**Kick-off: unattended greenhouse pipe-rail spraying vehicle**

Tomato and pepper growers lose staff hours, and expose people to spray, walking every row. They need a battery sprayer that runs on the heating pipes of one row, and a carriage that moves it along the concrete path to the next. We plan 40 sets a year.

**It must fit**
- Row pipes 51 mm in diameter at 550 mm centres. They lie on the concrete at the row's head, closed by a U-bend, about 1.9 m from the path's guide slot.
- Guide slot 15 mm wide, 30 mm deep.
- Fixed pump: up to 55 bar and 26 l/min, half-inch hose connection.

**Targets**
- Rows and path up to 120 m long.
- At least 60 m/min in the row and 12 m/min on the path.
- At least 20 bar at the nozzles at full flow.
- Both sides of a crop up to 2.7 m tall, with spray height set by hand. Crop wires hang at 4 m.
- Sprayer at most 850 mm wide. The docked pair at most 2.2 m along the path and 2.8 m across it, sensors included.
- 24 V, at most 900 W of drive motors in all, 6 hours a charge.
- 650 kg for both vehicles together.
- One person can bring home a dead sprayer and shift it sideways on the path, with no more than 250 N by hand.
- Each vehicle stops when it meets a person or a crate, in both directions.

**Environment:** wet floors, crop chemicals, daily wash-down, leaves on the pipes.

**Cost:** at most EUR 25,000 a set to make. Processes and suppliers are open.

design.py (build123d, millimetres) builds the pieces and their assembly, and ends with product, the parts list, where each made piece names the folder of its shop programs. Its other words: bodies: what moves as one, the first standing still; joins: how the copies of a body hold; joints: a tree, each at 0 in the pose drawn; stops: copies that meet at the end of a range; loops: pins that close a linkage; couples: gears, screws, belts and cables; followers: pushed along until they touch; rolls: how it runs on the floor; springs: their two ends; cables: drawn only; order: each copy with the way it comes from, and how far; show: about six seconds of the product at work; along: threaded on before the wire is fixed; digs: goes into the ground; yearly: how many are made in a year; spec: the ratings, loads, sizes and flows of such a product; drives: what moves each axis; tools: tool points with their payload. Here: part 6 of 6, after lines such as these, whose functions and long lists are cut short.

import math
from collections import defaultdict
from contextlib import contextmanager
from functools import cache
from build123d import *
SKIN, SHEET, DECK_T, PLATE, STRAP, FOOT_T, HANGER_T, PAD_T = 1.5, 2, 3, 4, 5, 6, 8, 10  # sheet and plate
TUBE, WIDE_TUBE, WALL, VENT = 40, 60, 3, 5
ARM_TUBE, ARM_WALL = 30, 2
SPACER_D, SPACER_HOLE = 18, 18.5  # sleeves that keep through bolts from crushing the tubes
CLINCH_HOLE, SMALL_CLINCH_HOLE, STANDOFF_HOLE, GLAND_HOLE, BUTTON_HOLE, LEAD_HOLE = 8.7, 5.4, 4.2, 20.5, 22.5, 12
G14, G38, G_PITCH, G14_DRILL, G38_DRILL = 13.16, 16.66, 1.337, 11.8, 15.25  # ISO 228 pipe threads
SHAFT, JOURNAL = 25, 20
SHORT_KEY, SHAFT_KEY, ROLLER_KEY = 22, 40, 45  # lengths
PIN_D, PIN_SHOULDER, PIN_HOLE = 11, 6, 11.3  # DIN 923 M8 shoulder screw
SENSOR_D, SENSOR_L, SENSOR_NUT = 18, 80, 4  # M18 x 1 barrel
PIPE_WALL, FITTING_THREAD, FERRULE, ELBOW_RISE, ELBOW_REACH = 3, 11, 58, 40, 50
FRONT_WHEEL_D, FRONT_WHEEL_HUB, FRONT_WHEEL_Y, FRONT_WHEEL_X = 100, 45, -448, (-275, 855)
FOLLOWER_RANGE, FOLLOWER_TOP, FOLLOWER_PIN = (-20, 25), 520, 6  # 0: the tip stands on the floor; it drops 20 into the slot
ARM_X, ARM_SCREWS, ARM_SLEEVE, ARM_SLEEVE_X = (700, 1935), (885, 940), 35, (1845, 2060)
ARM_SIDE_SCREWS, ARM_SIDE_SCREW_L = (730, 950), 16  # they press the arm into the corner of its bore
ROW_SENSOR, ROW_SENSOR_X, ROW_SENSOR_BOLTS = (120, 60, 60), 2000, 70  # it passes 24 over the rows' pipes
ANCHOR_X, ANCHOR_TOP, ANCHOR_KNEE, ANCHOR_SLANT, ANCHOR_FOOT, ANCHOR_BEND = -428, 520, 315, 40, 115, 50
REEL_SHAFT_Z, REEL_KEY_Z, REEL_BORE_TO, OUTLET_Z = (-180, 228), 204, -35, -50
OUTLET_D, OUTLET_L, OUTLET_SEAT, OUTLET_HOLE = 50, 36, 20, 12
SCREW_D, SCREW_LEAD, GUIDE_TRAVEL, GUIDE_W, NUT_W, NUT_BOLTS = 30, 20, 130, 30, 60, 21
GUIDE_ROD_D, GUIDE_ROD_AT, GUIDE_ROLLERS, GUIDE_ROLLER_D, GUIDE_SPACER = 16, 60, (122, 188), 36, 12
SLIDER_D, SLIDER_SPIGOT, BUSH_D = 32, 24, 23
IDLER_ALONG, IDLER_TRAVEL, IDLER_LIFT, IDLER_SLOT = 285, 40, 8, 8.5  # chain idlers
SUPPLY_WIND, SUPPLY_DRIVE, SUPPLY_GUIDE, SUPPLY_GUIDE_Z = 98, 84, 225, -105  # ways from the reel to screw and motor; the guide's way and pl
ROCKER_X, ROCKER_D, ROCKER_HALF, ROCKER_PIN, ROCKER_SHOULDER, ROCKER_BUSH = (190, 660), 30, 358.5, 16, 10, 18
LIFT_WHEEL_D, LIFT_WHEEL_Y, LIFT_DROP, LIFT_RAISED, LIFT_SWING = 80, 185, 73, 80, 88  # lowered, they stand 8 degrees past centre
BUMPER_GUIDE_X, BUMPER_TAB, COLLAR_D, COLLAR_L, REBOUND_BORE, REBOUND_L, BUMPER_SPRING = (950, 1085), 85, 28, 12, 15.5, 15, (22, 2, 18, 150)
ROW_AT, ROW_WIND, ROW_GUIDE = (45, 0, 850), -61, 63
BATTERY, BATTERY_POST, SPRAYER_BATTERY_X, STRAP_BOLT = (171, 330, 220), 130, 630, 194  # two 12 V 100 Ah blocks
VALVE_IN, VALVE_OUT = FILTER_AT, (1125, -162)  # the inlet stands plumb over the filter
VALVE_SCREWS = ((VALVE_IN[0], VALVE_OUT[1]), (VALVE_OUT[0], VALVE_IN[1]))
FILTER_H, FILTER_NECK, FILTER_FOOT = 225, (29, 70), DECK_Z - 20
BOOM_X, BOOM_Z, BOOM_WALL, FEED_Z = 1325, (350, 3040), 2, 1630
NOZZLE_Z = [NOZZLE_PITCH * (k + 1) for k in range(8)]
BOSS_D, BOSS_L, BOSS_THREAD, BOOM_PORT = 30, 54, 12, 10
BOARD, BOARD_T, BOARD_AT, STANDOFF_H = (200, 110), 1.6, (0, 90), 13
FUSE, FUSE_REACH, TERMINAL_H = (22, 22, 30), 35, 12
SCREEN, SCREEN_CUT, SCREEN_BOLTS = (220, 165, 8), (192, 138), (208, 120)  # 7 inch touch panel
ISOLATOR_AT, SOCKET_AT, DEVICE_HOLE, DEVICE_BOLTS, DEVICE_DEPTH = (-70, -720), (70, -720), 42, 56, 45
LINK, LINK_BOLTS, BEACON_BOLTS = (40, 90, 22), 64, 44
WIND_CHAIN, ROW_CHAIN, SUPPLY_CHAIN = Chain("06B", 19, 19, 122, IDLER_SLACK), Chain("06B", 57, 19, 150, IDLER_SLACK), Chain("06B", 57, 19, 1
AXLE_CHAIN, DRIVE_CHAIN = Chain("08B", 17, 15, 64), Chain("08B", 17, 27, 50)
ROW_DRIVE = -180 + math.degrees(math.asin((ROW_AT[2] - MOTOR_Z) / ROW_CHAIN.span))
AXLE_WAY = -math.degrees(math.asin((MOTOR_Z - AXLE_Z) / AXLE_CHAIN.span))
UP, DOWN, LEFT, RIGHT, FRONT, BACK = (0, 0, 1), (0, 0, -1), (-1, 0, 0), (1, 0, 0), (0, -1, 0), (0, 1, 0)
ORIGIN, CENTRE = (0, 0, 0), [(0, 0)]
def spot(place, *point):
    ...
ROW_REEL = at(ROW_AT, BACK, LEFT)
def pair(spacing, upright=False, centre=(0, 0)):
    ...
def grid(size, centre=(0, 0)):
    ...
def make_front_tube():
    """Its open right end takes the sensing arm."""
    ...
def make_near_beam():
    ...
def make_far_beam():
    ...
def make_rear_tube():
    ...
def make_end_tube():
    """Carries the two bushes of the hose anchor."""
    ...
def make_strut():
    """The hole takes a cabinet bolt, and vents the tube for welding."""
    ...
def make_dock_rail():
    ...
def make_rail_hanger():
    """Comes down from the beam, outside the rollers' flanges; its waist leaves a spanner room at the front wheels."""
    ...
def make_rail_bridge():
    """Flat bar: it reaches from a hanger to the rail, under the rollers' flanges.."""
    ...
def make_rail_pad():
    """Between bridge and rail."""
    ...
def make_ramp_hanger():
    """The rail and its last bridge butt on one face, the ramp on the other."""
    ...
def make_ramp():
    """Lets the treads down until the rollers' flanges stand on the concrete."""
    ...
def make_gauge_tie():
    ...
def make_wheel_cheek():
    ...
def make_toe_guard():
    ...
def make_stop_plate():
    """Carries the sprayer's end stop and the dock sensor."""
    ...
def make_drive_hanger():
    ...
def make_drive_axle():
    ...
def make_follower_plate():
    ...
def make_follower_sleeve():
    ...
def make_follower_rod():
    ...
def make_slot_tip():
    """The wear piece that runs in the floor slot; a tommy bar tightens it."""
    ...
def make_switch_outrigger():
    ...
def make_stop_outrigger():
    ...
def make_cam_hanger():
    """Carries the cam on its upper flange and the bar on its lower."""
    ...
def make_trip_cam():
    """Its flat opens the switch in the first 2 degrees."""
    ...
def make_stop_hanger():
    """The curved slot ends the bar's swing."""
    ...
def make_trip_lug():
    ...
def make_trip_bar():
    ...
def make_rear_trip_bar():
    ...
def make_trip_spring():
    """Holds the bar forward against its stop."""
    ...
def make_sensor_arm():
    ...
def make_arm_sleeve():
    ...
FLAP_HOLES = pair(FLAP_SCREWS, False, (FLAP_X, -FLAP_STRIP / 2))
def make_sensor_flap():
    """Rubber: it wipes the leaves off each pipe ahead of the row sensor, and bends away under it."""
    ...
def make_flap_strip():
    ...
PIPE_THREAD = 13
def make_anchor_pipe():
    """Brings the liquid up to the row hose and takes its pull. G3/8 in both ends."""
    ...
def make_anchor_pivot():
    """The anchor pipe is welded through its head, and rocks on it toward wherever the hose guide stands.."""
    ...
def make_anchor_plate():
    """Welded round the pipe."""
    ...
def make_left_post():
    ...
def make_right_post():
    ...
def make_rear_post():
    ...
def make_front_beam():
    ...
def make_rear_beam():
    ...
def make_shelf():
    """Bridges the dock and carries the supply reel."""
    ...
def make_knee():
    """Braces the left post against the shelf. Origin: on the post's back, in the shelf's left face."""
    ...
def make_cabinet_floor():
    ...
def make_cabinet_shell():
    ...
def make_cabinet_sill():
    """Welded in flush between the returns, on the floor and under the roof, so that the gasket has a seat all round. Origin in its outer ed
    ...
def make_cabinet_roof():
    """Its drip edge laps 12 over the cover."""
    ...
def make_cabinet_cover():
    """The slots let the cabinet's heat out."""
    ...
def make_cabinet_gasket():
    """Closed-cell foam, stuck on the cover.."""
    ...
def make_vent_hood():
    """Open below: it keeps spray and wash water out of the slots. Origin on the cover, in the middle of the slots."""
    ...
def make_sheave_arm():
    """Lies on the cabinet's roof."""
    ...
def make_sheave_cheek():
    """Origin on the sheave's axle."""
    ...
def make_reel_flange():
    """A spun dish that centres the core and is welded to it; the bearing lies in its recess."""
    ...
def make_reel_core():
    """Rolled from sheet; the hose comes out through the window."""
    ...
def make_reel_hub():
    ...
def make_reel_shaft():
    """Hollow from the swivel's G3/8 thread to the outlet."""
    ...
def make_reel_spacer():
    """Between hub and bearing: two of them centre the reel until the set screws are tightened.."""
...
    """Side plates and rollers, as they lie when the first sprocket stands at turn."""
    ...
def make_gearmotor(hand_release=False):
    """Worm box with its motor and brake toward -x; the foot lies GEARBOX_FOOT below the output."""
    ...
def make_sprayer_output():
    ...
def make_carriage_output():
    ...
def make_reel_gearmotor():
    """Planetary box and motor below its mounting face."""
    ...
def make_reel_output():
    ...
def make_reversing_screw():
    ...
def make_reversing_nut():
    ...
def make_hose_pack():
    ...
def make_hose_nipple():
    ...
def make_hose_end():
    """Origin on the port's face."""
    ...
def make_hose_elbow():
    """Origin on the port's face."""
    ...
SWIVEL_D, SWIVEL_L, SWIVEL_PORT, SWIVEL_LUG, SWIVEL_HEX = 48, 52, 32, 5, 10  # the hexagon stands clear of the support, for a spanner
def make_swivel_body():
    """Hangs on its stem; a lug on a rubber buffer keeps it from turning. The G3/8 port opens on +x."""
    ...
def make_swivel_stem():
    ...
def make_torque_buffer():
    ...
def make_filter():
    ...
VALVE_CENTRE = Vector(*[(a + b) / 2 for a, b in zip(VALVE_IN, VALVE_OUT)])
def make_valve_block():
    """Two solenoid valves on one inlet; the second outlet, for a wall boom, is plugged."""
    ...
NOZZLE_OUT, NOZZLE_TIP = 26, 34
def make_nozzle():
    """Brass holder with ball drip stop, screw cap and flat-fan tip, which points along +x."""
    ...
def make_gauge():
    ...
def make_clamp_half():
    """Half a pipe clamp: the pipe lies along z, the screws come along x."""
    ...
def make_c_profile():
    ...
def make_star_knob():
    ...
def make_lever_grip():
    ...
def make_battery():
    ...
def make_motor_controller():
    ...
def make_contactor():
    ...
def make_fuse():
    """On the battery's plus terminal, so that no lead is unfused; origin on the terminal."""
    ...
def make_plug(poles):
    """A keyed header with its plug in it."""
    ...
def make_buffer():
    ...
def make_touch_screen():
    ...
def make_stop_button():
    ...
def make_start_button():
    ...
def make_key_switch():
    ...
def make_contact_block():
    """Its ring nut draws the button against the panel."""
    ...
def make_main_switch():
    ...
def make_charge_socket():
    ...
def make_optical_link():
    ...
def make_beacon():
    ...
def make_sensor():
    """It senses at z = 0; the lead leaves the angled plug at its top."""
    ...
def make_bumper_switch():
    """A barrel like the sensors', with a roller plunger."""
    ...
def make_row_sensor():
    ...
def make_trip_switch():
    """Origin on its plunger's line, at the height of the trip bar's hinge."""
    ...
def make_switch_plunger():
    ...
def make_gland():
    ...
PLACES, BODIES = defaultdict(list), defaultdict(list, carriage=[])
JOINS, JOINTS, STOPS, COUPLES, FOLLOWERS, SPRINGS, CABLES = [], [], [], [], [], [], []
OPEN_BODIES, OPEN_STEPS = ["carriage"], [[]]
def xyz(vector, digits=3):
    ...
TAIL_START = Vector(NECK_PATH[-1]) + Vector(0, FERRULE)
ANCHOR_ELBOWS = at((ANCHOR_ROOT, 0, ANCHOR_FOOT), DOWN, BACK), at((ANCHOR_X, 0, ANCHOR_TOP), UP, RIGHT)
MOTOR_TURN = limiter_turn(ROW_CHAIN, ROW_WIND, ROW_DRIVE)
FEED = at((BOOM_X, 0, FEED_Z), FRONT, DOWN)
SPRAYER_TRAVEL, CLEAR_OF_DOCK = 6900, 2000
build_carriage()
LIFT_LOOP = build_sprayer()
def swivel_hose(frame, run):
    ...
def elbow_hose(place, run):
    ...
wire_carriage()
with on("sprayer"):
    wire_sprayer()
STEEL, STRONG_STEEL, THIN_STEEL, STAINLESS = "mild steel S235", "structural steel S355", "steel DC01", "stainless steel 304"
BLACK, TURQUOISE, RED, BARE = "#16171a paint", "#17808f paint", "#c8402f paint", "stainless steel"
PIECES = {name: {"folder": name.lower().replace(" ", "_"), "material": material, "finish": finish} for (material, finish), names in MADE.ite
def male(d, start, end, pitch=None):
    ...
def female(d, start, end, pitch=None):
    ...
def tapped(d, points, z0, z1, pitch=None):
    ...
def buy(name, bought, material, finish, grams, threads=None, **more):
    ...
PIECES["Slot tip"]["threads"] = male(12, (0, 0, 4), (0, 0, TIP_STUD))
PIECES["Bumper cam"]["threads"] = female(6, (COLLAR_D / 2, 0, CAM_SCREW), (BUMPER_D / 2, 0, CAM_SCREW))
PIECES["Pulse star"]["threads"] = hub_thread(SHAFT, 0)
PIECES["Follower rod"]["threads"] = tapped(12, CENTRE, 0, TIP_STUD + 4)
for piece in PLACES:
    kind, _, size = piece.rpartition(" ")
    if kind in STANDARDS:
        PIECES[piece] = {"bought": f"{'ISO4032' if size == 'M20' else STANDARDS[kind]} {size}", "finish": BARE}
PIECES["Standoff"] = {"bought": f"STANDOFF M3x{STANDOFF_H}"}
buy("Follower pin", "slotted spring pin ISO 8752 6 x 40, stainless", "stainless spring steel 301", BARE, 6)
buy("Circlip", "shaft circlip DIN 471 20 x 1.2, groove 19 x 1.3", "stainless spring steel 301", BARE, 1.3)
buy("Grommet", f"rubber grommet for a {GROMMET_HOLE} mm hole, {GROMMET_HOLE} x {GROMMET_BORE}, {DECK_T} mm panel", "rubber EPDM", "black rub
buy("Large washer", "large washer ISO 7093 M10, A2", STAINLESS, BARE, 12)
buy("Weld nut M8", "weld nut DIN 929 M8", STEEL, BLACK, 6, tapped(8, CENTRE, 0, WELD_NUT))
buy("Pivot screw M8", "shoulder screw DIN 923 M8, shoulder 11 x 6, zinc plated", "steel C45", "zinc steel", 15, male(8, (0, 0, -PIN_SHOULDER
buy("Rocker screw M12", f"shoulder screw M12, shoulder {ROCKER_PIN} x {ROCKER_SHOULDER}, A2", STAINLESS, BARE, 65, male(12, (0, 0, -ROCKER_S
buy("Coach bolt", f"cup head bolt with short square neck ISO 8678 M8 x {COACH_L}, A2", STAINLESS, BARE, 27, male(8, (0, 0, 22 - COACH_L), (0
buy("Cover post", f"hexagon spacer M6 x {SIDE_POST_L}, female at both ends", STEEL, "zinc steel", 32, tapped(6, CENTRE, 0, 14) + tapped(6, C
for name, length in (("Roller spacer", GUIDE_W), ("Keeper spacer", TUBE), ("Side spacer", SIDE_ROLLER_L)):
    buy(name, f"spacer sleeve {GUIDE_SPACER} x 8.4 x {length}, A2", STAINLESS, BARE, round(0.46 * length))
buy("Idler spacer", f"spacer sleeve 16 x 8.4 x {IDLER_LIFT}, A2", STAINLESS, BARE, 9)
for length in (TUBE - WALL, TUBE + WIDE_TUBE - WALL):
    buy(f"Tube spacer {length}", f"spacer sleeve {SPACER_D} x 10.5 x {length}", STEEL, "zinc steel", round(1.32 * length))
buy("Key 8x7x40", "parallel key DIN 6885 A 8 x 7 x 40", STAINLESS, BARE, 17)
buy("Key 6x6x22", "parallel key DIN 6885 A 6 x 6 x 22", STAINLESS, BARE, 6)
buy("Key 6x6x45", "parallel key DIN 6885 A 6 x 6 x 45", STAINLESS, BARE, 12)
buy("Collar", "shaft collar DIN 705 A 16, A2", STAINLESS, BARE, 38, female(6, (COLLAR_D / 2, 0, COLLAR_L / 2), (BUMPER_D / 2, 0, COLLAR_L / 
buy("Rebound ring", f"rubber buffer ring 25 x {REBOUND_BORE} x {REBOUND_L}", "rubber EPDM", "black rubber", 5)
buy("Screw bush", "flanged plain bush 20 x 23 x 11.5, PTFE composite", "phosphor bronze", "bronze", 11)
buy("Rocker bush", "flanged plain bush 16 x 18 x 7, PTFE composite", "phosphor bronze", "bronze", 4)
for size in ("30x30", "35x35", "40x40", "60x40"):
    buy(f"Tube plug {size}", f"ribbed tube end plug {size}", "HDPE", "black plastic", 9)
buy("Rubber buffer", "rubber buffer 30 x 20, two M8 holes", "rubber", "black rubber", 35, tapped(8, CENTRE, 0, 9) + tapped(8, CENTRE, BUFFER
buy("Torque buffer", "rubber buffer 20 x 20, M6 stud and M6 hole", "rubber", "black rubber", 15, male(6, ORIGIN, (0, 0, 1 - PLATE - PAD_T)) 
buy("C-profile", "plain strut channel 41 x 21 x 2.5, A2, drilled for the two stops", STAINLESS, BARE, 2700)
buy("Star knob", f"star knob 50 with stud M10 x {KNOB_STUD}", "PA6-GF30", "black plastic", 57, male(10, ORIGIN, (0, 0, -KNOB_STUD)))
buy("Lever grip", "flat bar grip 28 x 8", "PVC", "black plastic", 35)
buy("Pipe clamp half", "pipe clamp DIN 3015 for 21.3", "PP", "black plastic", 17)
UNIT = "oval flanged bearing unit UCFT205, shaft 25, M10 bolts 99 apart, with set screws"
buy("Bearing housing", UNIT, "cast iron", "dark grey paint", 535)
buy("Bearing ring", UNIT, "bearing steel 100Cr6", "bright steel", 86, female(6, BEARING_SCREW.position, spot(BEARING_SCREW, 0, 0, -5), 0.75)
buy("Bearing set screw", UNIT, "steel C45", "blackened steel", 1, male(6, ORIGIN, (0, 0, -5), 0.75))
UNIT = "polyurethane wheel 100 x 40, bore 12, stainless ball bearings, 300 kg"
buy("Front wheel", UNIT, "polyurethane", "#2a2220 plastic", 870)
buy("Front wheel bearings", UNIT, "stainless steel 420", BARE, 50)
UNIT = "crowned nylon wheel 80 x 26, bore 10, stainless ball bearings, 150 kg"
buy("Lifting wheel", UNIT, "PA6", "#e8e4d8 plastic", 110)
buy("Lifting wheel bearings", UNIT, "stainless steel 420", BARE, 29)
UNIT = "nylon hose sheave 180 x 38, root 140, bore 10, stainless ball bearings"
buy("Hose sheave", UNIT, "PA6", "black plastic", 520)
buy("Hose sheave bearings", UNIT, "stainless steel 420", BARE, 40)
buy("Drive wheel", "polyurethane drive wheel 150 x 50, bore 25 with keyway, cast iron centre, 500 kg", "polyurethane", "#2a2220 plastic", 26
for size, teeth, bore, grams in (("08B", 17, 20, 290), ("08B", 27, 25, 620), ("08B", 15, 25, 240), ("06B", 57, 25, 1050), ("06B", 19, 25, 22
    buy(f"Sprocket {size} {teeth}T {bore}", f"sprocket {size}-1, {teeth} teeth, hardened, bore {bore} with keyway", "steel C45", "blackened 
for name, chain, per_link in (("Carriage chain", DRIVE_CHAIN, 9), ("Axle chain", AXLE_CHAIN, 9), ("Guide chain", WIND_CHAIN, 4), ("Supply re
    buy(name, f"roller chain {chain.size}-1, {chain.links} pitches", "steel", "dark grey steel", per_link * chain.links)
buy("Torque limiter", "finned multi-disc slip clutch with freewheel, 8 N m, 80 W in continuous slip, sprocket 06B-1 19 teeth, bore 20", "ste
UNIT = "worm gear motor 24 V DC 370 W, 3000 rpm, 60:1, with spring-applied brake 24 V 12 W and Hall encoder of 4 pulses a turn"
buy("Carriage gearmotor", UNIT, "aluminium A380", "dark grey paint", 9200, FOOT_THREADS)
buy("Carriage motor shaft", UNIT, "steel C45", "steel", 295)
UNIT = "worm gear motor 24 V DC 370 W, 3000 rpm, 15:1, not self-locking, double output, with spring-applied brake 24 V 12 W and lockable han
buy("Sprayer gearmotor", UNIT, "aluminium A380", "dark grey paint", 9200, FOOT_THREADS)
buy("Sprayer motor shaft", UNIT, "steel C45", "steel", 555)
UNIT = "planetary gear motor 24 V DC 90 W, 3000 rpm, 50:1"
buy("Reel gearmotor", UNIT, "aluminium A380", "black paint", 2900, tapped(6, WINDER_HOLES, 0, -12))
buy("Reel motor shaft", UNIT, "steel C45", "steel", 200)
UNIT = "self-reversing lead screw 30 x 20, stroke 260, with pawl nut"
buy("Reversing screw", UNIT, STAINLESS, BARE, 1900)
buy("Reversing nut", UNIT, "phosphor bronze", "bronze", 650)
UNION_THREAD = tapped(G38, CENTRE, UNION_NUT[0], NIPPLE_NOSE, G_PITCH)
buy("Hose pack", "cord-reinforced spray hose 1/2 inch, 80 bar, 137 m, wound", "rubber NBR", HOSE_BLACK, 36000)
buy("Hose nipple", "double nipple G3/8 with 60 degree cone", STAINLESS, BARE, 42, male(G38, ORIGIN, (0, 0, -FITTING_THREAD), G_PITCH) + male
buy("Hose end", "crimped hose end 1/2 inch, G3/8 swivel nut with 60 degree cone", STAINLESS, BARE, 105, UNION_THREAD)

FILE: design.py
buy("Hose elbow", "crimped hose elbow 1/2 inch, G3/8 swivel nut with 60 degree cone", STAINLESS, BARE, 160, UNION_THREAD)
UNIT = "rotary union G3/8 with torque lug, 80 bar, FKM seals"
buy("Swivel", UNIT, STAINLESS, BARE, 620, female(G38, (SWIVEL_D / 2 + 4, 0, SWIVEL_PORT), (SWIVEL_D / 2 + 4 - PIPE_THREAD, 0, SWIVEL_PORT), G_PITCH))
buy("Swivel stem", UNIT, STAINLESS, BARE, 90, male(G38, (0, 0, -SWIVEL_HEX), (0, 0, -SWIVEL_HEX - FITTING_THREAD), G_PITCH))
buy("Filter", "in-line pressure filter G3/8, 80 mesh, 80 bar", "brass CW617N", "#6b5a45 paint", 900, tapped(G38, CENTRE, 0, PIPE_THREAD, G_PITCH) + tapped(G38, CENTRE, FILTER_H, FILTER_H - PIPE_THREAD, G_PITCH))
buy("Valve block", "twin solenoid valve block G3/8, 24 V 2 x 10 W, normally closed, 80 bar, FKM seals", STAINLESS, BARE, 2400,
    tapped(G38, [Vector(p) - VALVE_CENTRE for p in (VALVE_IN, VALVE_OUT)], 0, PIPE_THREAD, G_PITCH) + tapped(6, [Vector(p) - VALVE_CENTRE for p in VALVE_SCREWS], 0, 14))
buy("Nozzle", "brass nozzle holder G1/4, 80 bar, with screw cap, ball drip stop and ceramic 80 degree flat-fan tip", "brass CW617N", "#4a4034 paint", 120, male(G14, ORIGIN, (0, 0, -10), G_PITCH))
buy("Pressure gauge", "pressure gauge 63, 0 to 100 bar, G1/4 back entry", STAINLESS, BARE, 180, male(G14, ORIGIN, (0, 0, -10), G_PITCH))

buy("Battery", "lithium iron phosphate battery 12 V 100 Ah, built-in 100 A protection, for two in series, M8 terminals", "PP", "dark grey plastic", 13000,
    tapped(8, pair(2 * BATTERY_POST, True), BATTERY[2] + TERMINAL_H, BATTERY[2]))
buy("Motor controller", "four-quadrant DC motor controller 24 V 70 A, 0 to 5 V command", "aluminium A380", "aluminium", 600)
buy("Contactor", "DC contactor 24 V 80 A, coil 7 W", "bakelite", "black plastic", 350)
buy("Fuse", "battery terminal fuse 50 A, 58 V, breaks 5 kA, in its M8 holder", "PA6", "black plastic", 80)
for poles in (2, 3, 4):
    buy(f"Plug {poles}-pole", f"keyed board header with screw plug, {poles} poles, pitch 5.08, 12 A", "PA6", "green plastic", 3 * poles)
buy("Touch screen", "7 inch touch panel 24 V 6 W, RS-485, IP65", "PC-ABS", "dark grey plastic", 750, tapped(4, grid(SCREEN_BOLTS), 0, 7.2))
BARREL = male(22, ORIGIN, (0, 0, -14), 1.5)
buy("Stop button", "emergency stop button 22 mm, 40 mm head, twist release", "PA6", "red plastic", 30, BARREL)
buy("Start button", "push button 22 mm", "PA6", "green plastic", 18, BARREL)
buy("Key switch", "key switch 22 mm: off, run, and a third position with spring return", "zinc", "chrome", 45, BARREL)
buy("Contact block", "contact block with two contacts 24 V 3 A and ring nut", "PA6", "grey plastic", 22, tapped(22, CENTRE, 0, 15, 1.5))
buy("Main switch", "battery main switch 24 V 100 A", "PA6", "red plastic", 140, tapped(4, pair(DEVICE_BOLTS, True), 0, 7.2))
buy("Charging socket", "charging socket 24 V 25 A, 2 poles", "PA6", "black plastic", 90, tapped(4, pair(DEVICE_BOLTS, True), 0, 7.2))
buy("Optical link", "optical data link 24 V 2 W, IP65", "PC-ABS", "light grey plastic", 120, tapped(4, pair(LINK_BOLTS, True), 0, 9))
buy("Beacon", "LED beacon with buzzer 24 V 3 W", "PC", "#f26a1b plastic", 110, tapped(4, pair(BEACON_BOLTS), 0, 9))
SENSOR_THREAD = male(SENSOR_D, (0, 0, 1), (0, 0, SENSOR_L - 11), 1)
for name, kind in (("Proximity sensor", "flush, range 8"), ("Rail sensor", "non-flush, range 20")):
    buy(name, f"inductive sensor M18 x 1, 24 V PNP, {kind}, with angled M12 plug", "brass CW617N", "nickel", 70, SENSOR_THREAD)
buy("Ultrasonic sensor", "ultrasonic sensor M18 x 1, 24 V PNP, range 200 to 2200, on while clear, IP67, with angled M12 plug", "brass CW617N", "nickel", 70, SENSOR_THREAD)
buy("Dock sensor", "ultrasonic sensor M18 x 1, 24 V PNP, range 20 to 150, taught switching point, 32 ms, IP67, with angled M12 plug", "brass CW617N", "nickel", 70, SENSOR_THREAD)
UNIT = "roller plunger limit switch M18 x 1, 24 V 3 A, positive opening, IP67, with angled M12 plug"
buy("Bumper switch", UNIT, "brass CW617N", "nickel", 80, SENSOR_THREAD)
buy("Bumper switch plunger", UNIT, STAINLESS, BARE, 12)
buy("Sensor nut", "thin nut M18 x 1", "brass CW617N", "nickel", 8, tapped(SENSOR_D, CENTRE, 0, SENSOR_NUT, 1))
buy("Row sensor", "inductive block sensor 24 V PNP, range 50", "PBT-GF30", "#4a4038 plastic", 480,
    tapped(6, pair(ROW_SENSOR_BOLTS), 0, -14) + [t for x, z in FLAP_HOLES for t in female(6, (x, -ROW_SENSOR[1] / 2, z), (x, 10 - ROW_SENSOR[1] / 2, z))])
UNIT = "roller plunger limit switch 24 V 3 A, positive opening, IP66"
buy("Trip switch", UNIT, "PBT-GF30", "#d9dde0 plastic", 260)
buy("Trip switch plunger", UNIT, STAINLESS, BARE, 12)
buy("Cable gland", "cable gland M20 x 1.5 with multi-hole seal, IP68", "PA6", "black plastic", 13, male(20, ORIGIN, (0, 0, -12), 1.5))
buy("Gland nut", "gland lock nut M20 x 1.5", "PA6", "black plastic", 2, tapped(20, CENTRE, 0, 6, 1.5))


if __name__ == "__main__":
    assembly = Compound(children=[
        *[place * make_near_beam() for place in PLACES["Near beam"]],  # Near beam
        *[place * make_front_tube() for place in PLACES["Front tube"]],  # Front tube
        *[place * make_end_tube() for place in PLACES["End tube"]],  # End tube
        *[place * make_far_beam() for place in PLACES["Far beam"]],  # Far beam
        *[place * make_strut() for place in PLACES["Strut"]],  # Strut
        *[place * make_rear_tube() for place in PLACES["Rear tube"]],  # Rear tube
        *[place * make_rail_hanger() for place in PLACES["Rail hanger"]],  # Rail hanger
        *[place * make_rail_bridge() for place in PLACES["Rail bridge"]],  # Rail bridge
        *[place * make_rail_pad() for place in PLACES["Rail pad"]],  # Rail pad
        *[place * make_ramp_hanger() for place in PLACES["Ramp hanger"]],  # Ramp hanger
        *[place * make_dock_rail() for place in PLACES["Dock rail"]],  # Dock rail
        *[place * make_ramp() for place in PLACES["Ramp"]],  # Ramp
        *[place * make_gauge_tie() for place in PLACES["Gauge tie"]],  # Gauge tie
        *[place * make_wheel_cheek() for place in PLACES["Wheel cheek"]],  # Wheel cheek
        *[place * make_toe_guard() for place in PLACES["Toe guard"]],  # Toe guard
        *[place * make_stop_plate() for place in PLACES["Stop plate"]],  # Stop plate
        *[place * make_drive_hanger() for place in PLACES["Drive hanger"]],  # Drive hanger
        *[place * make_switch_outrigger() for place in PLACES["Switch outrigger"]],  # Switch outrigger
        *[place * make_stop_outrigger() for place in PLACES["Stop outrigger"]],  # Stop outrigger
        *[place * make_left_post() for place in PLACES["Left post"]],  # Left post
        *[place * make_right_post() for place in PLACES["Right post"]],  # Right post
        *[place * make_front_beam() for place in PLACES["Front beam"]],  # Front beam
        *[place * make_rear_post() for place in PLACES["Rear post"]],  # Rear post
        *[place * make_rear_beam() for place in PLACES["Rear beam"]],  # Rear beam
        *[place * make_cabinet_shell() for place in PLACES["Cabinet shell"]],  # Cabinet shell
        *[place * make_cabinet_sill() for place in PLACES["Cabinet sill"]],  # Cabinet sill
        *[place * make_cabinet_floor() for place in PLACES["Cabinet floor"]],  # Cabinet floor
        *[place * make_cabinet_roof() for place in PLACES["Cabinet roof"]],  # Cabinet roof
        *[place * make_shelf() for place in PLACES["Shelf"]],  # Shelf
        *[place * make_knee() for place in PLACES["Knee"]],  # Knee
        *[place * make_drive_axle() for place in PLACES["Drive axle"]],  # Drive axle
        *[place * make_follower_plate() for place in PLACES["Follower plate"]],  # Follower plate
        *[place * make_follower_sleeve() for place in PLACES["Follower sleeve"]],  # Follower sleeve
        *[place * make_follower_rod() for place in PLACES["Follower rod"]],  # Follower rod
        *[place * make_slot_tip() for place in PLACES["Slot tip"]],  # Slot tip
        *[place * make_trip_bar() for place in PLACES["Trip bar"]],  # Trip bar
        *[place * make_rear_trip_bar() for place in PLACES["Rear trip bar"]],  # Rear trip bar
        *[place * make_trip_spring() for place in PLACES["Trip spring"]],  # Trip spring
        *[place * make_trip_lug() for place in PLACES["Trip lug"]],  # Trip lug
        *[place * make_stop_hanger() for place in PLACES["Stop hanger"]],  # Stop hanger
        *[place * make_cam_hanger() for place in PLACES["Cam hanger"]],  # Cam hanger
        *[place * make_trip_cam() for place in PLACES["Trip cam"]],  # Trip cam
        *[place * make_sensor_arm() for place in PLACES["Sensor arm"]],  # Sensor arm
        *[place * make_arm_sleeve() for place in PLACES["Arm sleeve"]],  # Arm sleeve
        *[place * make_sensor_flap() for place in PLACES["Sensor flap"]],  # Sensor flap
        *[place * make_flap_strip() for place in PLACES["Flap strip"]],  # Flap strip
        *[place * make_anchor_plate() for place in PLACES["Anchor plate"]],  # Anchor plate
        *[place * make_anchor_pipe() for place in PLACES["Anchor pipe"]],  # Anchor pipe
        *[place * make_anchor_pivot() for place in PLACES["Anchor pivot"]],  # Anchor pivot
        *[place * make_reel_side() for place in PLACES["Reel side"]],  # Reel side
        *[place * make_supply_bearing_pad() for place in PLACES["Supply bearing pad"]],  # Supply bearing pad
        *[place * make_reel_shaft() for place in PLACES["Reel shaft"]],  # Reel shaft
        *[place * make_outlet_boss() for place in PLACES["Outlet boss"]],  # Outlet boss
        *[place * make_gooseneck() for place in PLACES["Gooseneck"]],  # Gooseneck
        *[place * make_reel_hub() for place in PLACES["Reel hub"]],  # Reel hub
        *[place * make_reel_spacer() for place in PLACES["Reel spacer"]],  # Reel spacer
        *[place * make_reel_flange() for place in PLACES["Reel flange"]],  # Reel flange
        *[place * make_reel_core() for place in PLACES["Reel core"]],  # Reel core
        *[place * make_guide_cheek() for place in PLACES["Guide cheek"]],  # Guide cheek
        *[place * make_guide_slider() for place in PLACES["Guide slider"]],  # Guide slider
        *[place * make_guide_roller() for place in PLACES["Guide roller"]],  # Guide roller
        *[place * make_side_roller() for place in PLACES["Side roller"]],  # Side roller
        *[place * make_side_roller_plate() for place in PLACES["Side roller plate"]],  # Side roller plate
        *[place * make_guide_rod() for place in PLACES["Guide rod"]],  # Guide rod
        *[place * make_reel_stand() for place in PLACES["Reel stand"]],  # Reel stand
        *[place * make_reel_foot() for place in PLACES["Reel foot"]],  # Reel foot
        *[place * make_hood() for place in PLACES["Hood"]],  # Hood
        *[place * make_hood_end() for place in PLACES["Hood end"]],  # Hood end
        *[place * make_side_cover() for place in PLACES["Side cover"]],  # Side cover
        *[place * make_oiling_cap() for place in PLACES["Oiling cap"]],  # Oiling cap
        *[place * make_control_plate() for place in PLACES["Control plate"]],  # Control plate
        *[place * make_control_board() for place in PLACES["Control board"]],  # Control board
        *[place * make_battery_tray() for place in PLACES["Battery tray"]],  # Battery tray
        *[place * make_battery_strap() for place in PLACES["Battery strap"]],  # Battery strap
        *[place * make_cabinet_cover() for place in PLACES["Cabinet cover"]],  # Cabinet cover
        *[place * make_cabinet_gasket() for place in PLACES["Cabinet gasket"]],  # Cabinet gasket
        *[place * make_vent_hood() for place in PLACES["Vent hood"]],  # Vent hood
        *[place * make_sheave_arm() for place in PLACES["Sheave arm"]],  # Sheave arm
        *[place * make_sheave_cheek() for place in PLACES["Sheave cheek"]],  # Sheave cheek
        *[place * make_deck() for place in PLACES["Deck"]],  # Deck
        *[place * make_case_cheek() for place in PLACES["Case cheek"]],  # Case cheek
        *[place * make_sill() for place in PLACES["Sill"]],  # Sill
        *[place * make_cross_tube() for place in PLACES["Cross tube"]],  # Cross tube
        *[place * make_deck_rib() for place in PLACES["Deck rib"]],  # Deck rib
        *[place * make_axle_hanger() for place in PLACES["Axle hanger"]],  # Axle hanger
        *[place * make_bumper_guide() for place in PLACES["Bumper guide"]],  # Bumper guide
        *[place * make_rail_sensor_bracket() for place in PLACES["Rail sensor bracket"]],  # Rail sensor bracket
        *[place * make_pulse_bracket() for place in PLACES["Pulse bracket"]],  # Pulse bracket
        *[place * make_pivot_plate() for place in PLACES["Pivot plate"]],  # Pivot plate
        *[place * make_striker() for place in PLACES["Striker"]],  # Striker
        *[place * make_column() for place in PLACES["Column"]],  # Column
        *[place * make_column_foot() for place in PLACES["Column foot"]],  # Column foot
        *[place * make_column_cap() for place in PLACES["Column cap"]],  # Column cap
        *[place * make_valve_tray() for place in PLACES["Valve tray"]],  # Valve tray
        *[place * make_valve_cover() for place in PLACES["Valve cover"]],  # Valve cover
        *[place * make_clamp_bar() for place in PLACES["Clamp bar"]],  # Clamp bar
        *[place * make_mast() for place in PLACES["Mast"]],  # Mast
        *[place * make_mast_arm() for place in PLACES["Mast arm"]],  # Mast arm
        *[place * make_mast_plate() for place in PLACES["Mast plate"]],  # Mast plate
        *[place * make_boom_arm() for place in PLACES["Boom arm"]],  # Boom arm
        *[place * make_clamp_plate() for place in PLACES["Clamp plate"]],  # Clamp plate
        *[place * make_boom() for place in PLACES["Boom"]],  # Boom
        *[place * make_nozzle_boss() for place in PLACES["Nozzle boss"]],  # Nozzle boss
        *[place * make_feed_boss() for place in PLACES["Feed boss"]],  # Feed boss
        *[place * make_boom_plug() for place in PLACES["Boom plug"]],  # Boom plug
        *[place * make_guard_wing_left() for place in PLACES["Guard wing left"]],  # Guard wing left
        *[place * make_guard_wing_right() for place in PLACES["Guard wing right"]],  # Guard wing right
        *[place * make_guard_rung() for place in PLACES["Guard rung"]],  # Guard rung
        *[place * make_bumper_spring() for place in PLACES["Bumper spring"]],  # Bumper spring
        *[place * make_bumper() for place in PLACES["Bumper"]],  # Bumper
        *[place * make_bumper_horn() for place in PLACES["Bumper horn"]],  # Bumper horn
        *[place * make_bumper_cam() for place in PLACES["Bumper cam"]],  # Bumper cam
        *[place * make_roller_axle() for place in PLACES["Roller axle"]],  # Roller axle
        *[place * make_pulse_star() for place in PLACES["Pulse star"]],  # Pulse star
        *[place * make_rail_roller() for place in PLACES["Rail roller"]],  # Rail roller
        *[place * make_tail_plate() for place in PLACES["Tail plate"]],  # Tail plate
        *[place * make_far_frame() for place in PLACES["Far frame"]],  # Far frame
        *[place * make_row_bearing_pad() for place in PLACES["Row bearing pad"]],  # Row bearing pad
        *[place * make_near_frame() for place in PLACES["Near frame"]],  # Near frame
        *[place * make_case_strip() for place in PLACES["Case strip"]],  # Case strip
        *[place * make_pinion_cover() for place in PLACES["Pinion cover"]],  # Pinion cover
        *[place * make_column_apron() for place in PLACES["Column apron"]],  # Column apron
        *[place * make_column_frame() for place in PLACES["Column frame"]],  # Column frame
        *[place * make_apron_gasket() for place in PLACES["Apron gasket"]],  # Apron gasket
        *[place * make_panel_gasket() for place in PLACES["Panel gasket"]],  # Panel gasket
        *[place * make_near_panel() for place in PLACES["Near panel"]],  # Near panel
        *[place * make_panel_stiffener() for place in PLACES["Panel stiffener"]],  # Panel stiffener
        *[place * make_far_panel() for place in PLACES["Far panel"]],  # Far panel
        *[place * make_chain_cap() for place in PLACES["Chain cap"]],  # Chain cap
        *[place * make_lid() for place in PLACES["Lid"]],  # Lid
        *[place * make_column_panel() for place in PLACES["Column panel"]],  # Column panel
        *[place * make_rocker() for place in PLACES["Rocker"]],  # Rocker
        *[place * make_lift_crank() for place in PLACES["Lift crank"]],  # Lift crank
        *[place * make_lift_cheek() for place in PLACES["Lift cheek"]],  # Lift cheek
        *[place * make_lift_lever() for place in PLACES["Lift lever"]],  # Lift lever
        *[place * make_lever_stub() for place in PLACES["Lever stub"]],  # Lever stub
        *[place * make_lift_tie() for place in PLACES["Lift tie"]],  # Lift tie
        *[place * make_chain(AXLE_CHAIN, MOTOR_TURN - AXLE_WAY) for place in PLACES["Axle chain"]],  # Axle chain
        *[place * make_battery() for place in PLACES["Battery"]],  # Battery
        *[place * make_beacon() for place in PLACES["Beacon"]],  # Beacon
        *[place * make_bearing_housing() for place in PLACES["Bearing housing"]],  # Bearing housing
        *[place * make_bearing_ring() for place in PLACES["Bearing ring"]],  # Bearing ring
        *[place * make_screw("Set screw", 6, 5) for place in PLACES["Bearing set screw"]],  # Bearing set screw
        *[place * make_screw("Bolt", 10, 120) for place in PLACES["Bolt M10x120"]],  # Bolt M10x120
        *[place * make_screw("Bolt", 10, 25) for place in PLACES["Bolt M10x25"]],  # Bolt M10x25
        *[place * make_screw("Bolt", 10, 16) for place in PLACES["Bolt M10x16"]],  # Bolt M10x16
        *[place * make_screw("Bolt", 10, 55) for place in PLACES["Bolt M10x55"]],  # Bolt M10x55
        *[place * make_screw("Bolt", 10, 60) for place in PLACES["Bolt M10x60"]],  # Bolt M10x60
        *[place * make_screw("Bolt", 12, 75) for place in PLACES["Bolt M12x75"]],  # Bolt M12x75
        *[place * make_screw("Bolt", 20, 140) for place in PLACES["Bolt M20x140"]],  # Bolt M20x140
        *[place * make_screw("Bolt", 6, 12) for place in PLACES["Bolt M6x12"]],  # Bolt M6x12
        *[place * make_screw("Bolt", 6, 45) for place in PLACES["Bolt M6x45"]],  # Bolt M6x45
        *[place * make_screw("Bolt", 8, 12) for place in PLACES["Bolt M8x12"]],  # Bolt M8x12
        *[place * make_screw("Bolt", 8, 16) for place in PLACES["Bolt M8x16"]],  # Bolt M8x16
        *[place * make_screw("Bolt", 8, 130) for place in PLACES["Bolt M8x130"]],  # Bolt M8x130
        *[place * make_screw("Bolt", 6, 30) for place in PLACES["Bolt M6x30"]],  # Bolt M6x30
        *[place * make_screw("Bolt", 6, 40) for place in PLACES["Bolt M6x40"]],  # Bolt M6x40
        *[place * make_coach_bolt() for place in PLACES["Coach bolt"]],  # Coach bolt
        *[place * make_bumper_switch() for place in PLACES["Bumper switch"]],  # Bumper switch
        *[place * make_switch_plunger() for place in PLACES["Bumper switch plunger"]],  # Bumper switch plunger
        *[place * make_screw("Bolt", 8, 20) for place in PLACES["Bolt M8x20"]],  # Bolt M8x20
        *[place * make_screw("Bolt", 8, 25) for place in PLACES["Bolt M8x25"]],  # Bolt M8x25
        *[place * make_screw("Bolt", 8, 50) for place in PLACES["Bolt M8x50"]],  # Bolt M8x50
        *[place * make_screw("Bolt", 8, 55) for place in PLACES["Bolt M8x55"]],  # Bolt M8x55
        *[place * make_screw("Bolt", 8, 60) for place in PLACES["Bolt M8x60"]],  # Bolt M8x60
        *[place * make_screw("Button screw", 6, 12) for place in PLACES["Button screw M6x12"]],  # Button screw M6x12
        *[place * make_screw("Button screw", 6, 16) for place in PLACES["Button screw M6x16"]],  # Button screw M6x16
        *[place * make_screw("Button screw", 8, 10) for place in PLACES["Button screw M8x10"]],  # Button screw M8x10
        *[place * make_screw("Button screw", 8, 12) for place in PLACES["Button screw M8x12"]],  # Button screw M8x12
        *[place * make_c_profile() for place in PLACES["C-profile"]],  # C-profile
        *[place * make_gland() for place in PLACES["Cable gland"]],  # Cable gland
        *[place * make_screw("Cap screw", 10, 16) for place in PLACES["Cap screw M10x16"]],  # Cap screw M10x16
        *[place * make_screw("Cap screw", 5, 65) for place in PLACES["Cap screw M5x65"]],  # Cap screw M5x65
        *[place * make_screw("Cap screw", 6, 12) for place in PLACES["Cap screw M6x12"]],  # Cap screw M6x12
        *[place * make_screw("Cap screw", 6, 40) for place in PLACES["Cap screw M6x40"]],  # Cap screw M6x40
        *[place * make_chain(DRIVE_CHAIN, 0) for place in PLACES["Carriage chain"]],  # Carriage chain
        *[place * make_gearmotor() for place in PLACES["Carriage gearmotor"]],  # Carriage gearmotor
        *[place * make_carriage_output() for place in PLACES["Carriage motor shaft"]],  # Carriage motor shaft
        *[place * make_charge_socket() for place in PLACES["Charging socket"]],  # Charging socket
        *[place * make_clinch_nut(4, SMALL_CLINCH_HOLE, 7.9, 2) for place in PLACES["Clinch nut M4"]],  # Clinch nut M4
        *[place * make_clinch_nut(6, CLINCH_HOLE, 11, 4) for place in PLACES["Clinch nut M6"]],  # Clinch nut M6
        *[place * make_collar() for place in PLACES["Collar"]],  # Collar
        *[place * make_circlip() for place in PLACES["Circlip"]],  # Circlip
        *[place * make_contact_block() for place in PLACES["Contact block"]],  # Contact block
        *[place * make_contactor() for place in PLACES["Contactor"]],  # Contactor
        *[place * make_cover_post() for place in PLACES["Cover post"]],  # Cover post
        *[place * make_sensor() for place in PLACES["Dock sensor"]],  # Dock sensor
        *[place * make_drive_wheel() for place in PLACES["Drive wheel"]],  # Drive wheel
        *[place * make_filter() for place in PLACES["Filter"]],  # Filter
        *[place * make_ring(FOLLOWER_PIN, 3.6, 40) for place in PLACES["Follower pin"]],  # Follower pin
        *[place * make_wheel(FRONT_WHEEL_D, FRONT_WHEEL_HUB - 5, 12, 4) for place in PLACES["Front wheel"]],  # Front wheel
        *[place * make_wheel_bearings(12, FRONT_WHEEL_HUB) for place in PLACES["Front wheel bearings"]],  # Front wheel bearings
        *[place * make_fuse() for place in PLACES["Fuse"]],  # Fuse
        *[place * make_thin_nut(20, 26, 6) for place in PLACES["Gland nut"]],  # Gland nut
        *[place * make_grommet() for place in PLACES["Grommet"]],  # Grommet
        *[place * make_chain(WIND_CHAIN, 0) for place in PLACES["Guide chain"]],  # Guide chain
        *[place * make_hose_elbow() for place in PLACES["Hose elbow"]],  # Hose elbow
        *[place * make_hose_end() for place in PLACES["Hose end"]],  # Hose end
        *[place * make_hose_nipple() for place in PLACES["Hose nipple"]],  # Hose nipple
        *[place * make_hose_sheave() for place in PLACES["Hose sheave"]],  # Hose sheave
        *[place * make_wheel_bearings(10, TUBE) for place in PLACES["Hose sheave bearings"]],  # Hose sheave bearings
        *[place * make_hose_pack() for place in PLACES["Hose pack"]],  # Hose pack

        *[place * make_key(JOURNAL, SHORT_KEY) for place in PLACES["Key 6x6x22"]],  # Key 6x6x22
        *[place * make_key(JOURNAL, ROLLER_KEY) for place in PLACES["Key 6x6x45"]],  # Key 6x6x45
        *[place * make_key(SHAFT, SHAFT_KEY) for place in PLACES["Key 8x7x40"]],  # Key 8x7x40
        *[place * make_key_switch() for place in PLACES["Key switch"]],  # Key switch
        *[place * make_ring(30, 10.5, WASHERS[10][1]) for place in PLACES["Large washer"]],  # Large washer
        *[place * make_lever_grip() for place in PLACES["Lever grip"]],  # Lever grip
        *[place * make_wheel(LIFT_WHEEL_D, ROCKER_D - 4, 10, 12) for place in PLACES["Lifting wheel"]],  # Lifting wheel
        *[place * make_wheel_bearings(10, ROCKER_D) for place in PLACES["Lifting wheel bearings"]],  # Lifting wheel bearings
        *[place * make_main_switch() for place in PLACES["Main switch"]],  # Main switch
        *[place * make_motor_controller() for place in PLACES["Motor controller"]],  # Motor controller
        *[place * make_nozzle() for place in PLACES["Nozzle"]],  # Nozzle
        *[place * make_nut(10) for place in PLACES["Nut M10"]],  # Nut M10
        *[place * make_nut(12) for place in PLACES["Nut M12"]],  # Nut M12
        *[place * make_nut(20) for place in PLACES["Nut M20"]],  # Nut M20
        *[place * make_nut(6) for place in PLACES["Nut M6"]],  # Nut M6
        *[place * make_nut(8) for place in PLACES["Nut M8"]],  # Nut M8
        *[place * make_optical_link() for place in PLACES["Optical link"]],  # Optical link
        *[place * make_screw("Pan screw", 3, 6) for place in PLACES["Pan screw M3x6"]],  # Pan screw M3x6
        *[place * make_screw("Pan screw", 4, 10) for place in PLACES["Pan screw M4x10"]],  # Pan screw M4x10
        *[place * make_screw("Pan screw", 4, 8) for place in PLACES["Pan screw M4x8"]],  # Pan screw M4x8
        *[place * make_clamp_half() for place in PLACES["Pipe clamp half"]],  # Pipe clamp half
        *[place * make_shoulder_screw(8, HANGER_T, PIN_D, PIN_SHOULDER, 20, 4) for place in PLACES["Pivot screw M8"]],  # Pivot screw M8
        *[place * make_plug(2) for place in PLACES["Plug 2-pole"]],  # Plug 2-pole
        *[place * make_plug(3) for place in PLACES["Plug 3-pole"]],  # Plug 3-pole
        *[place * make_plug(4) for place in PLACES["Plug 4-pole"]],  # Plug 4-pole
        *[place * make_gauge() for place in PLACES["Pressure gauge"]],  # Pressure gauge
        *[place * make_sensor() for place in PLACES["Proximity sensor"]],  # Proximity sensor
        *[place * make_sensor() for place in PLACES["Rail sensor"]],  # Rail sensor
        *[place * make_sensor() for place in PLACES["Ultrasonic sensor"]],  # Ultrasonic sensor
        *[place * make_ring(25, REBOUND_BORE, REBOUND_L) for place in PLACES["Rebound ring"]],  # Rebound ring
        *[place * make_reel_gearmotor() for place in PLACES["Reel gearmotor"]],  # Reel gearmotor
        *[place * make_reel_output() for place in PLACES["Reel motor shaft"]],  # Reel motor shaft
        *[place * make_reversing_nut() for place in PLACES["Reversing nut"]],  # Reversing nut
        *[place * make_reversing_screw() for place in PLACES["Reversing screw"]],  # Reversing screw
        *[place * make_flanged_bush(ROCKER_PIN, ROCKER_BUSH, FOOT_T, 24) for place in PLACES["Rocker bush"]],  # Rocker bush
        *[place * make_shoulder_screw(12, 18, ROCKER_PIN, ROCKER_SHOULDER, 24, 11) for place in PLACES["Rocker screw M12"]],  # Rocker screw M12
        *[place * make_ring(GUIDE_SPACER, 8.4, GUIDE_W) for place in PLACES["Roller spacer"]],  # Roller spacer
        *[place * make_ring(GUIDE_SPACER, 8.4, TUBE) for place in PLACES["Keeper spacer"]],  # Keeper spacer
        *[place * make_ring(GUIDE_SPACER, 8.4, SIDE_ROLLER_L) for place in PLACES["Side spacer"]],  # Side spacer
        *[place * make_ring(16, 8.4, IDLER_LIFT) for place in PLACES["Idler spacer"]],  # Idler spacer
        *[place * make_chain(ROW_CHAIN, ROW_WIND - ROW_DRIVE) for place in PLACES["Row reel chain"]],  # Row reel chain
        *[place * make_row_sensor() for place in PLACES["Row sensor"]],  # Row sensor
        *[place * make_buffer() for place in PLACES["Rubber buffer"]],  # Rubber buffer
        *[place * make_flanged_bush(JOURNAL, BUSH_D, 10.5, 30) for place in PLACES["Screw bush"]],  # Screw bush
        *[place * make_thin_nut(SENSOR_D, 24, SENSOR_NUT) for place in PLACES["Sensor nut"]],  # Sensor nut
        *[place * make_screw("Set screw", 6, 10) for place in PLACES["Set screw M6x10"]],  # Set screw M6x10
        *[place * make_screw("Set screw", 6, 6) for place in PLACES["Set screw M6x6"]],  # Set screw M6x6
        *[place * make_screw("Set screw", 8, ARM_SIDE_SCREW_L) for place in PLACES["Set screw M8x16"]],  # Set screw M8x16
        *[place * make_gearmotor(True) for place in PLACES["Sprayer gearmotor"]],  # Sprayer gearmotor
        *[place * make_sprayer_output() for place in PLACES["Sprayer motor shaft"]],  # Sprayer motor shaft
        *[place * make_sprocket("06B", 19, 20) for place in PLACES["Sprocket 06B 19T 20"]],  # Sprocket 06B 19T 20
        *[place * make_sprocket("06B", 19, 25) for place in PLACES["Sprocket 06B 19T 25"]],  # Sprocket 06B 19T 25
        *[place * make_sprocket("06B", 57, 25) for place in PLACES["Sprocket 06B 57T 25"]],  # Sprocket 06B 57T 25
        *[place * make_sprocket("08B", 15, 25) for place in PLACES["Sprocket 08B 15T 25"]],  # Sprocket 08B 15T 25
        *[place * make_sprocket("08B", 17, 20) for place in PLACES["Sprocket 08B 17T 20"]],  # Sprocket 08B 17T 20
        *[place * make_sprocket("08B", 27, 25) for place in PLACES["Sprocket 08B 27T 25"]],  # Sprocket 08B 27T 25
        *[place * make_ring(STANDOFF_HOLE, 3, STANDOFF_H) for place in PLACES["Standoff"]],  # Standoff
        *[place * make_star_knob() for place in PLACES["Star knob"]],  # Star knob
        *[place * make_start_button() for place in PLACES["Start button"]],  # Start button
        *[place * make_stop_button() for place in PLACES["Stop button"]],  # Stop button
        *[place * make_chain(SUPPLY_CHAIN, SUPPLY_WIND - SUPPLY_DRIVE) for place in PLACES["Supply reel chain"]],  # Supply reel chain
        *[place * make_swivel_body() for place in PLACES["Swivel"]],  # Swivel
        *[place * make_swivel_stem() for place in PLACES["Swivel stem"]],  # Swivel stem
        *[place * make_thin_nut(8, 13, 4) for place in PLACES["Thin nut M8"]],  # Thin nut M8
        *[place * make_thin_nut(6, 10, THIN_NUT) for place in PLACES["Thin nut M6"]],  # Thin nut M6
        *[place * make_torque_buffer() for place in PLACES["Torque buffer"]],  # Torque buffer
        *[place * make_torque_limiter() for place in PLACES["Torque limiter"]],  # Torque limiter
        *[place * make_touch_screen() for place in PLACES["Touch screen"]],  # Touch screen
        *[place * make_trip_switch() for place in PLACES["Trip switch"]],  # Trip switch
        *[place * make_switch_plunger() for place in PLACES["Trip switch plunger"]],  # Trip switch plunger
        *[place * make_tube_plug(ARM_TUBE, ARM_TUBE, ARM_WALL) for place in PLACES["Tube plug 30x30"]],  # Tube plug 30x30
        *[place * make_tube_plug(ARM_SLEEVE, ARM_SLEEVE, ARM_WALL) for place in PLACES["Tube plug 35x35"]],  # Tube plug 35x35
        *[place * make_tube_plug(TUBE, TUBE, WALL) for place in PLACES["Tube plug 40x40"]],  # Tube plug 40x40
        *[place * make_tube_plug(WIDE_TUBE, TUBE, WALL) for place in PLACES["Tube plug 60x40"]],  # Tube plug 60x40
        *[place * make_ring(SPACER_D, 10.5, TUBE - WALL) for place in PLACES["Tube spacer 37"]],  # Tube spacer 37
        *[place * make_ring(SPACER_D, 10.5, TUBE + WIDE_TUBE - WALL) for place in PLACES["Tube spacer 97"]],  # Tube spacer 97
        *[place * make_valve_block() for place in PLACES["Valve block"]],  # Valve block
        *[place * make_ring(16, 8.4, WASHERS[8][1]) for place in PLACES["Washer M8"]],  # Washer M8
        *[place * make_thin_nut(8, 14, WELD_NUT) for place in PLACES["Weld nut M8"]],  # Weld nut M8
    ])

product = {
    "name": "Pipe-rail sprayer with transfer carriage",
    "yearly": 40,
    "pieces": PIECES,
    "bodies": dict(BODIES),
    "joins": JOINS,
    "joints": JOINTS,
    "stops": STOPS,
    "loops": [LIFT_LOOP],
    # Each reel's chain comes from a slip clutch with freewheel. It slips while the hose is wound in; to pay out, the motor runs backward faster
    # than the hose pulls the reel round, which frees the freewheel. The couples hold them in step
    "couples": COUPLES,
    "followers": FOLLOWERS,
    "springs": SPRINGS,
    "rolls": {"along": list(BACK), "wheels": [["drive axle", "Drive wheel-1"], ["front wheel 1", "Front wheel-1"], ["front wheel 2", "Front wheel-2"]], "driven_by": "drive axle"},
    "digs": ["Slot tip-1", "Slot tip-2"],
    "drives": [  # the sprayer's motor winds the row reel too, which takes 8 of its 14 N m on the way home
        {"joint": "drive axle", "by": ["Carriage gearmotor-1", "Carriage motor shaft-1"], "rated": 63, "peak": 125, "speed": 189, "brake": True},
        {"joint": "supply reel", "by": ["Reel gearmotor-1", "Reel motor shaft-1"], "rated": 24, "peak": 24, "speed": 120},
        {"joint": "sprayer", "by": ["Sprayer gearmotor-1", "Sprayer motor shaft-1"], "rated": 240, "peak": 480, "speed": 1170, "brake": True},
    ],
    "tools": [{"on": "Boom-1", "at": [BOOM_X, 0, FEED_Z], "payload_kg": 1}],  # the liquid in boom and hose
    # Rails, the same in each vehicle:
    #   24 V 50 A   two 12 V 100 Ah batteries in series, fuse on the plus terminal, main switch; the charging socket lies between fuse and switch; all 6 mm2
    #   24 V 50 A   behind the contactor: the motor controller, and from it the 370 W travel motor (20 A, 40 A peak), 6 mm2
    #   24 V 10 A   behind the contactor: pole 1 of the board's plug "supply", with its own fuse, for the plug "winder", 1.5 mm2
    #   24 V 3 A    behind the main switch: pole 3 of "supply", with its own fuse, for the stop loop, sensors, screen and link, 1.5 mm2
    #   5 V 0.5 A   the board's converter: microcontroller, RS-485 drivers, speed command
    # The stop loop runs through "stop" and "trip", all normally closed, and is the only feed of "coil", "brake" and "out a": any one switch
    # takes the power from that vehicle's motors, sets its brake and shuts the boom valve; 18 V clamps let all three drop quickly
    # Held in its sprung third position, the key bridges "trip" but never "stop", and opens its own input: the vehicle then only creeps back the way that it came
    # The optical links face each other in the dock, where a stop in either vehicle stops the other too
    # Plug          carriage                                 sprayer
    #   stop        stop button, on poles 1 and 3            stop buttons on column and tail, in series
    #   trip        front and rear trip switch, in series    bumper switch, on poles 1 and 3
    #   back off    the key switch's second contact          the same
    #   coil        contactor, 0.3 A                         the same
    #   brake       travel brake, 0.5 A                      the same
    #   drive       controller: speed, direction, enable     the same
    #   winder      reel motor, 5 A, reversed by a relay     spare
    #   out a       spare                                    boom valve, 0.4 A
    #   out b       beacon and buzzer, 0.15 A                wall boom valve, 0.4 A; its outlet is plugged
    #   sensor 1-3  row sensor, dock sensor, motor encoder   rail sensor, pulse sensor, ultrasonic sensor in the nose
    #               (1.2 mm a pulse, from the middle of the row sensor's signal to the dock's place)
    #   sensor 4    ultrasonic sensor in the cabinet's side  ultrasonic sensor in the tail
    #   screen      touch panel, 24 V and RS-485             the same
    #   link        optical link, 24 V and RS-485            the same
    #   keys        start button and key switch              the same
    "cables": CABLES,
    # Each welded group is coated, with its threads masked, before anything is screwed to it. The chains are laid on and closed with a link,
    # which the order calls wound
    "order": OPEN_STEPS[0],
    "show": [
        {"move": {"drive axle": 540, "supply reel": 130}, "seconds": 1.5},
        {"move": {"mast": 400}, "seconds": 0.7},
        {"move": {"sprayer": CLEAR_OF_DOCK}, "seconds": 2},
        {"move": {"sprayer": 0}, "seconds": 2},
    ],
    "spec": {
        "grams": 650000,
        "size": [None, None, BOOM_Z[1]], "volts": 24, "watts": 900, "run_hours": 6,
        "loads": [{"in": "Boom-1", "bar": 60}, {"in": "Reel shaft-1", "bar": 60}, {"in": "Anchor pipe-1", "bar": 60},
                  {"on": "Anchor pipe-1", "newtons": 110, "way": list(RIGHT), "at": [ANCHOR_X, 0, ANCHOR_TOP]},
                  {"joint": "drive axle", "newton_metres": 63}, {"joint": "rear rocker", "newtons": 200}],
        "flows": [{"of": "water", "bar": 25, "bore": 3, "in": xyz(elbow_hose(FEED * Pos(0, 0, BOSS_L / 2), -3)[1]), "out": [BOOM_X + BOSS_L / 2 + NOZZLE_OUT, NOZZLE_TIP - 2, NOZZLE_Z[-1]]},
                  {"of": "water", "bar": 55, "bore": 9, "in": xyz(elbow_hose(ANCHOR_ELBOWS[0], -3)[1]), "out": xyz(elbow_hose(ANCHOR_ELBOWS[1], -3)[1])},
                  {"of": "water", "bar": 55, "bore": 9, "in": xyz(spot(ROW_REEL * Rot(0, 0, ROW_WIND), TAIL_START + Vector(OUTLET_SEAT, -3, OUTLET_Z))), "out": xyz(swivel_hose(ROW_REEL, -3)[1])}],
    },
}
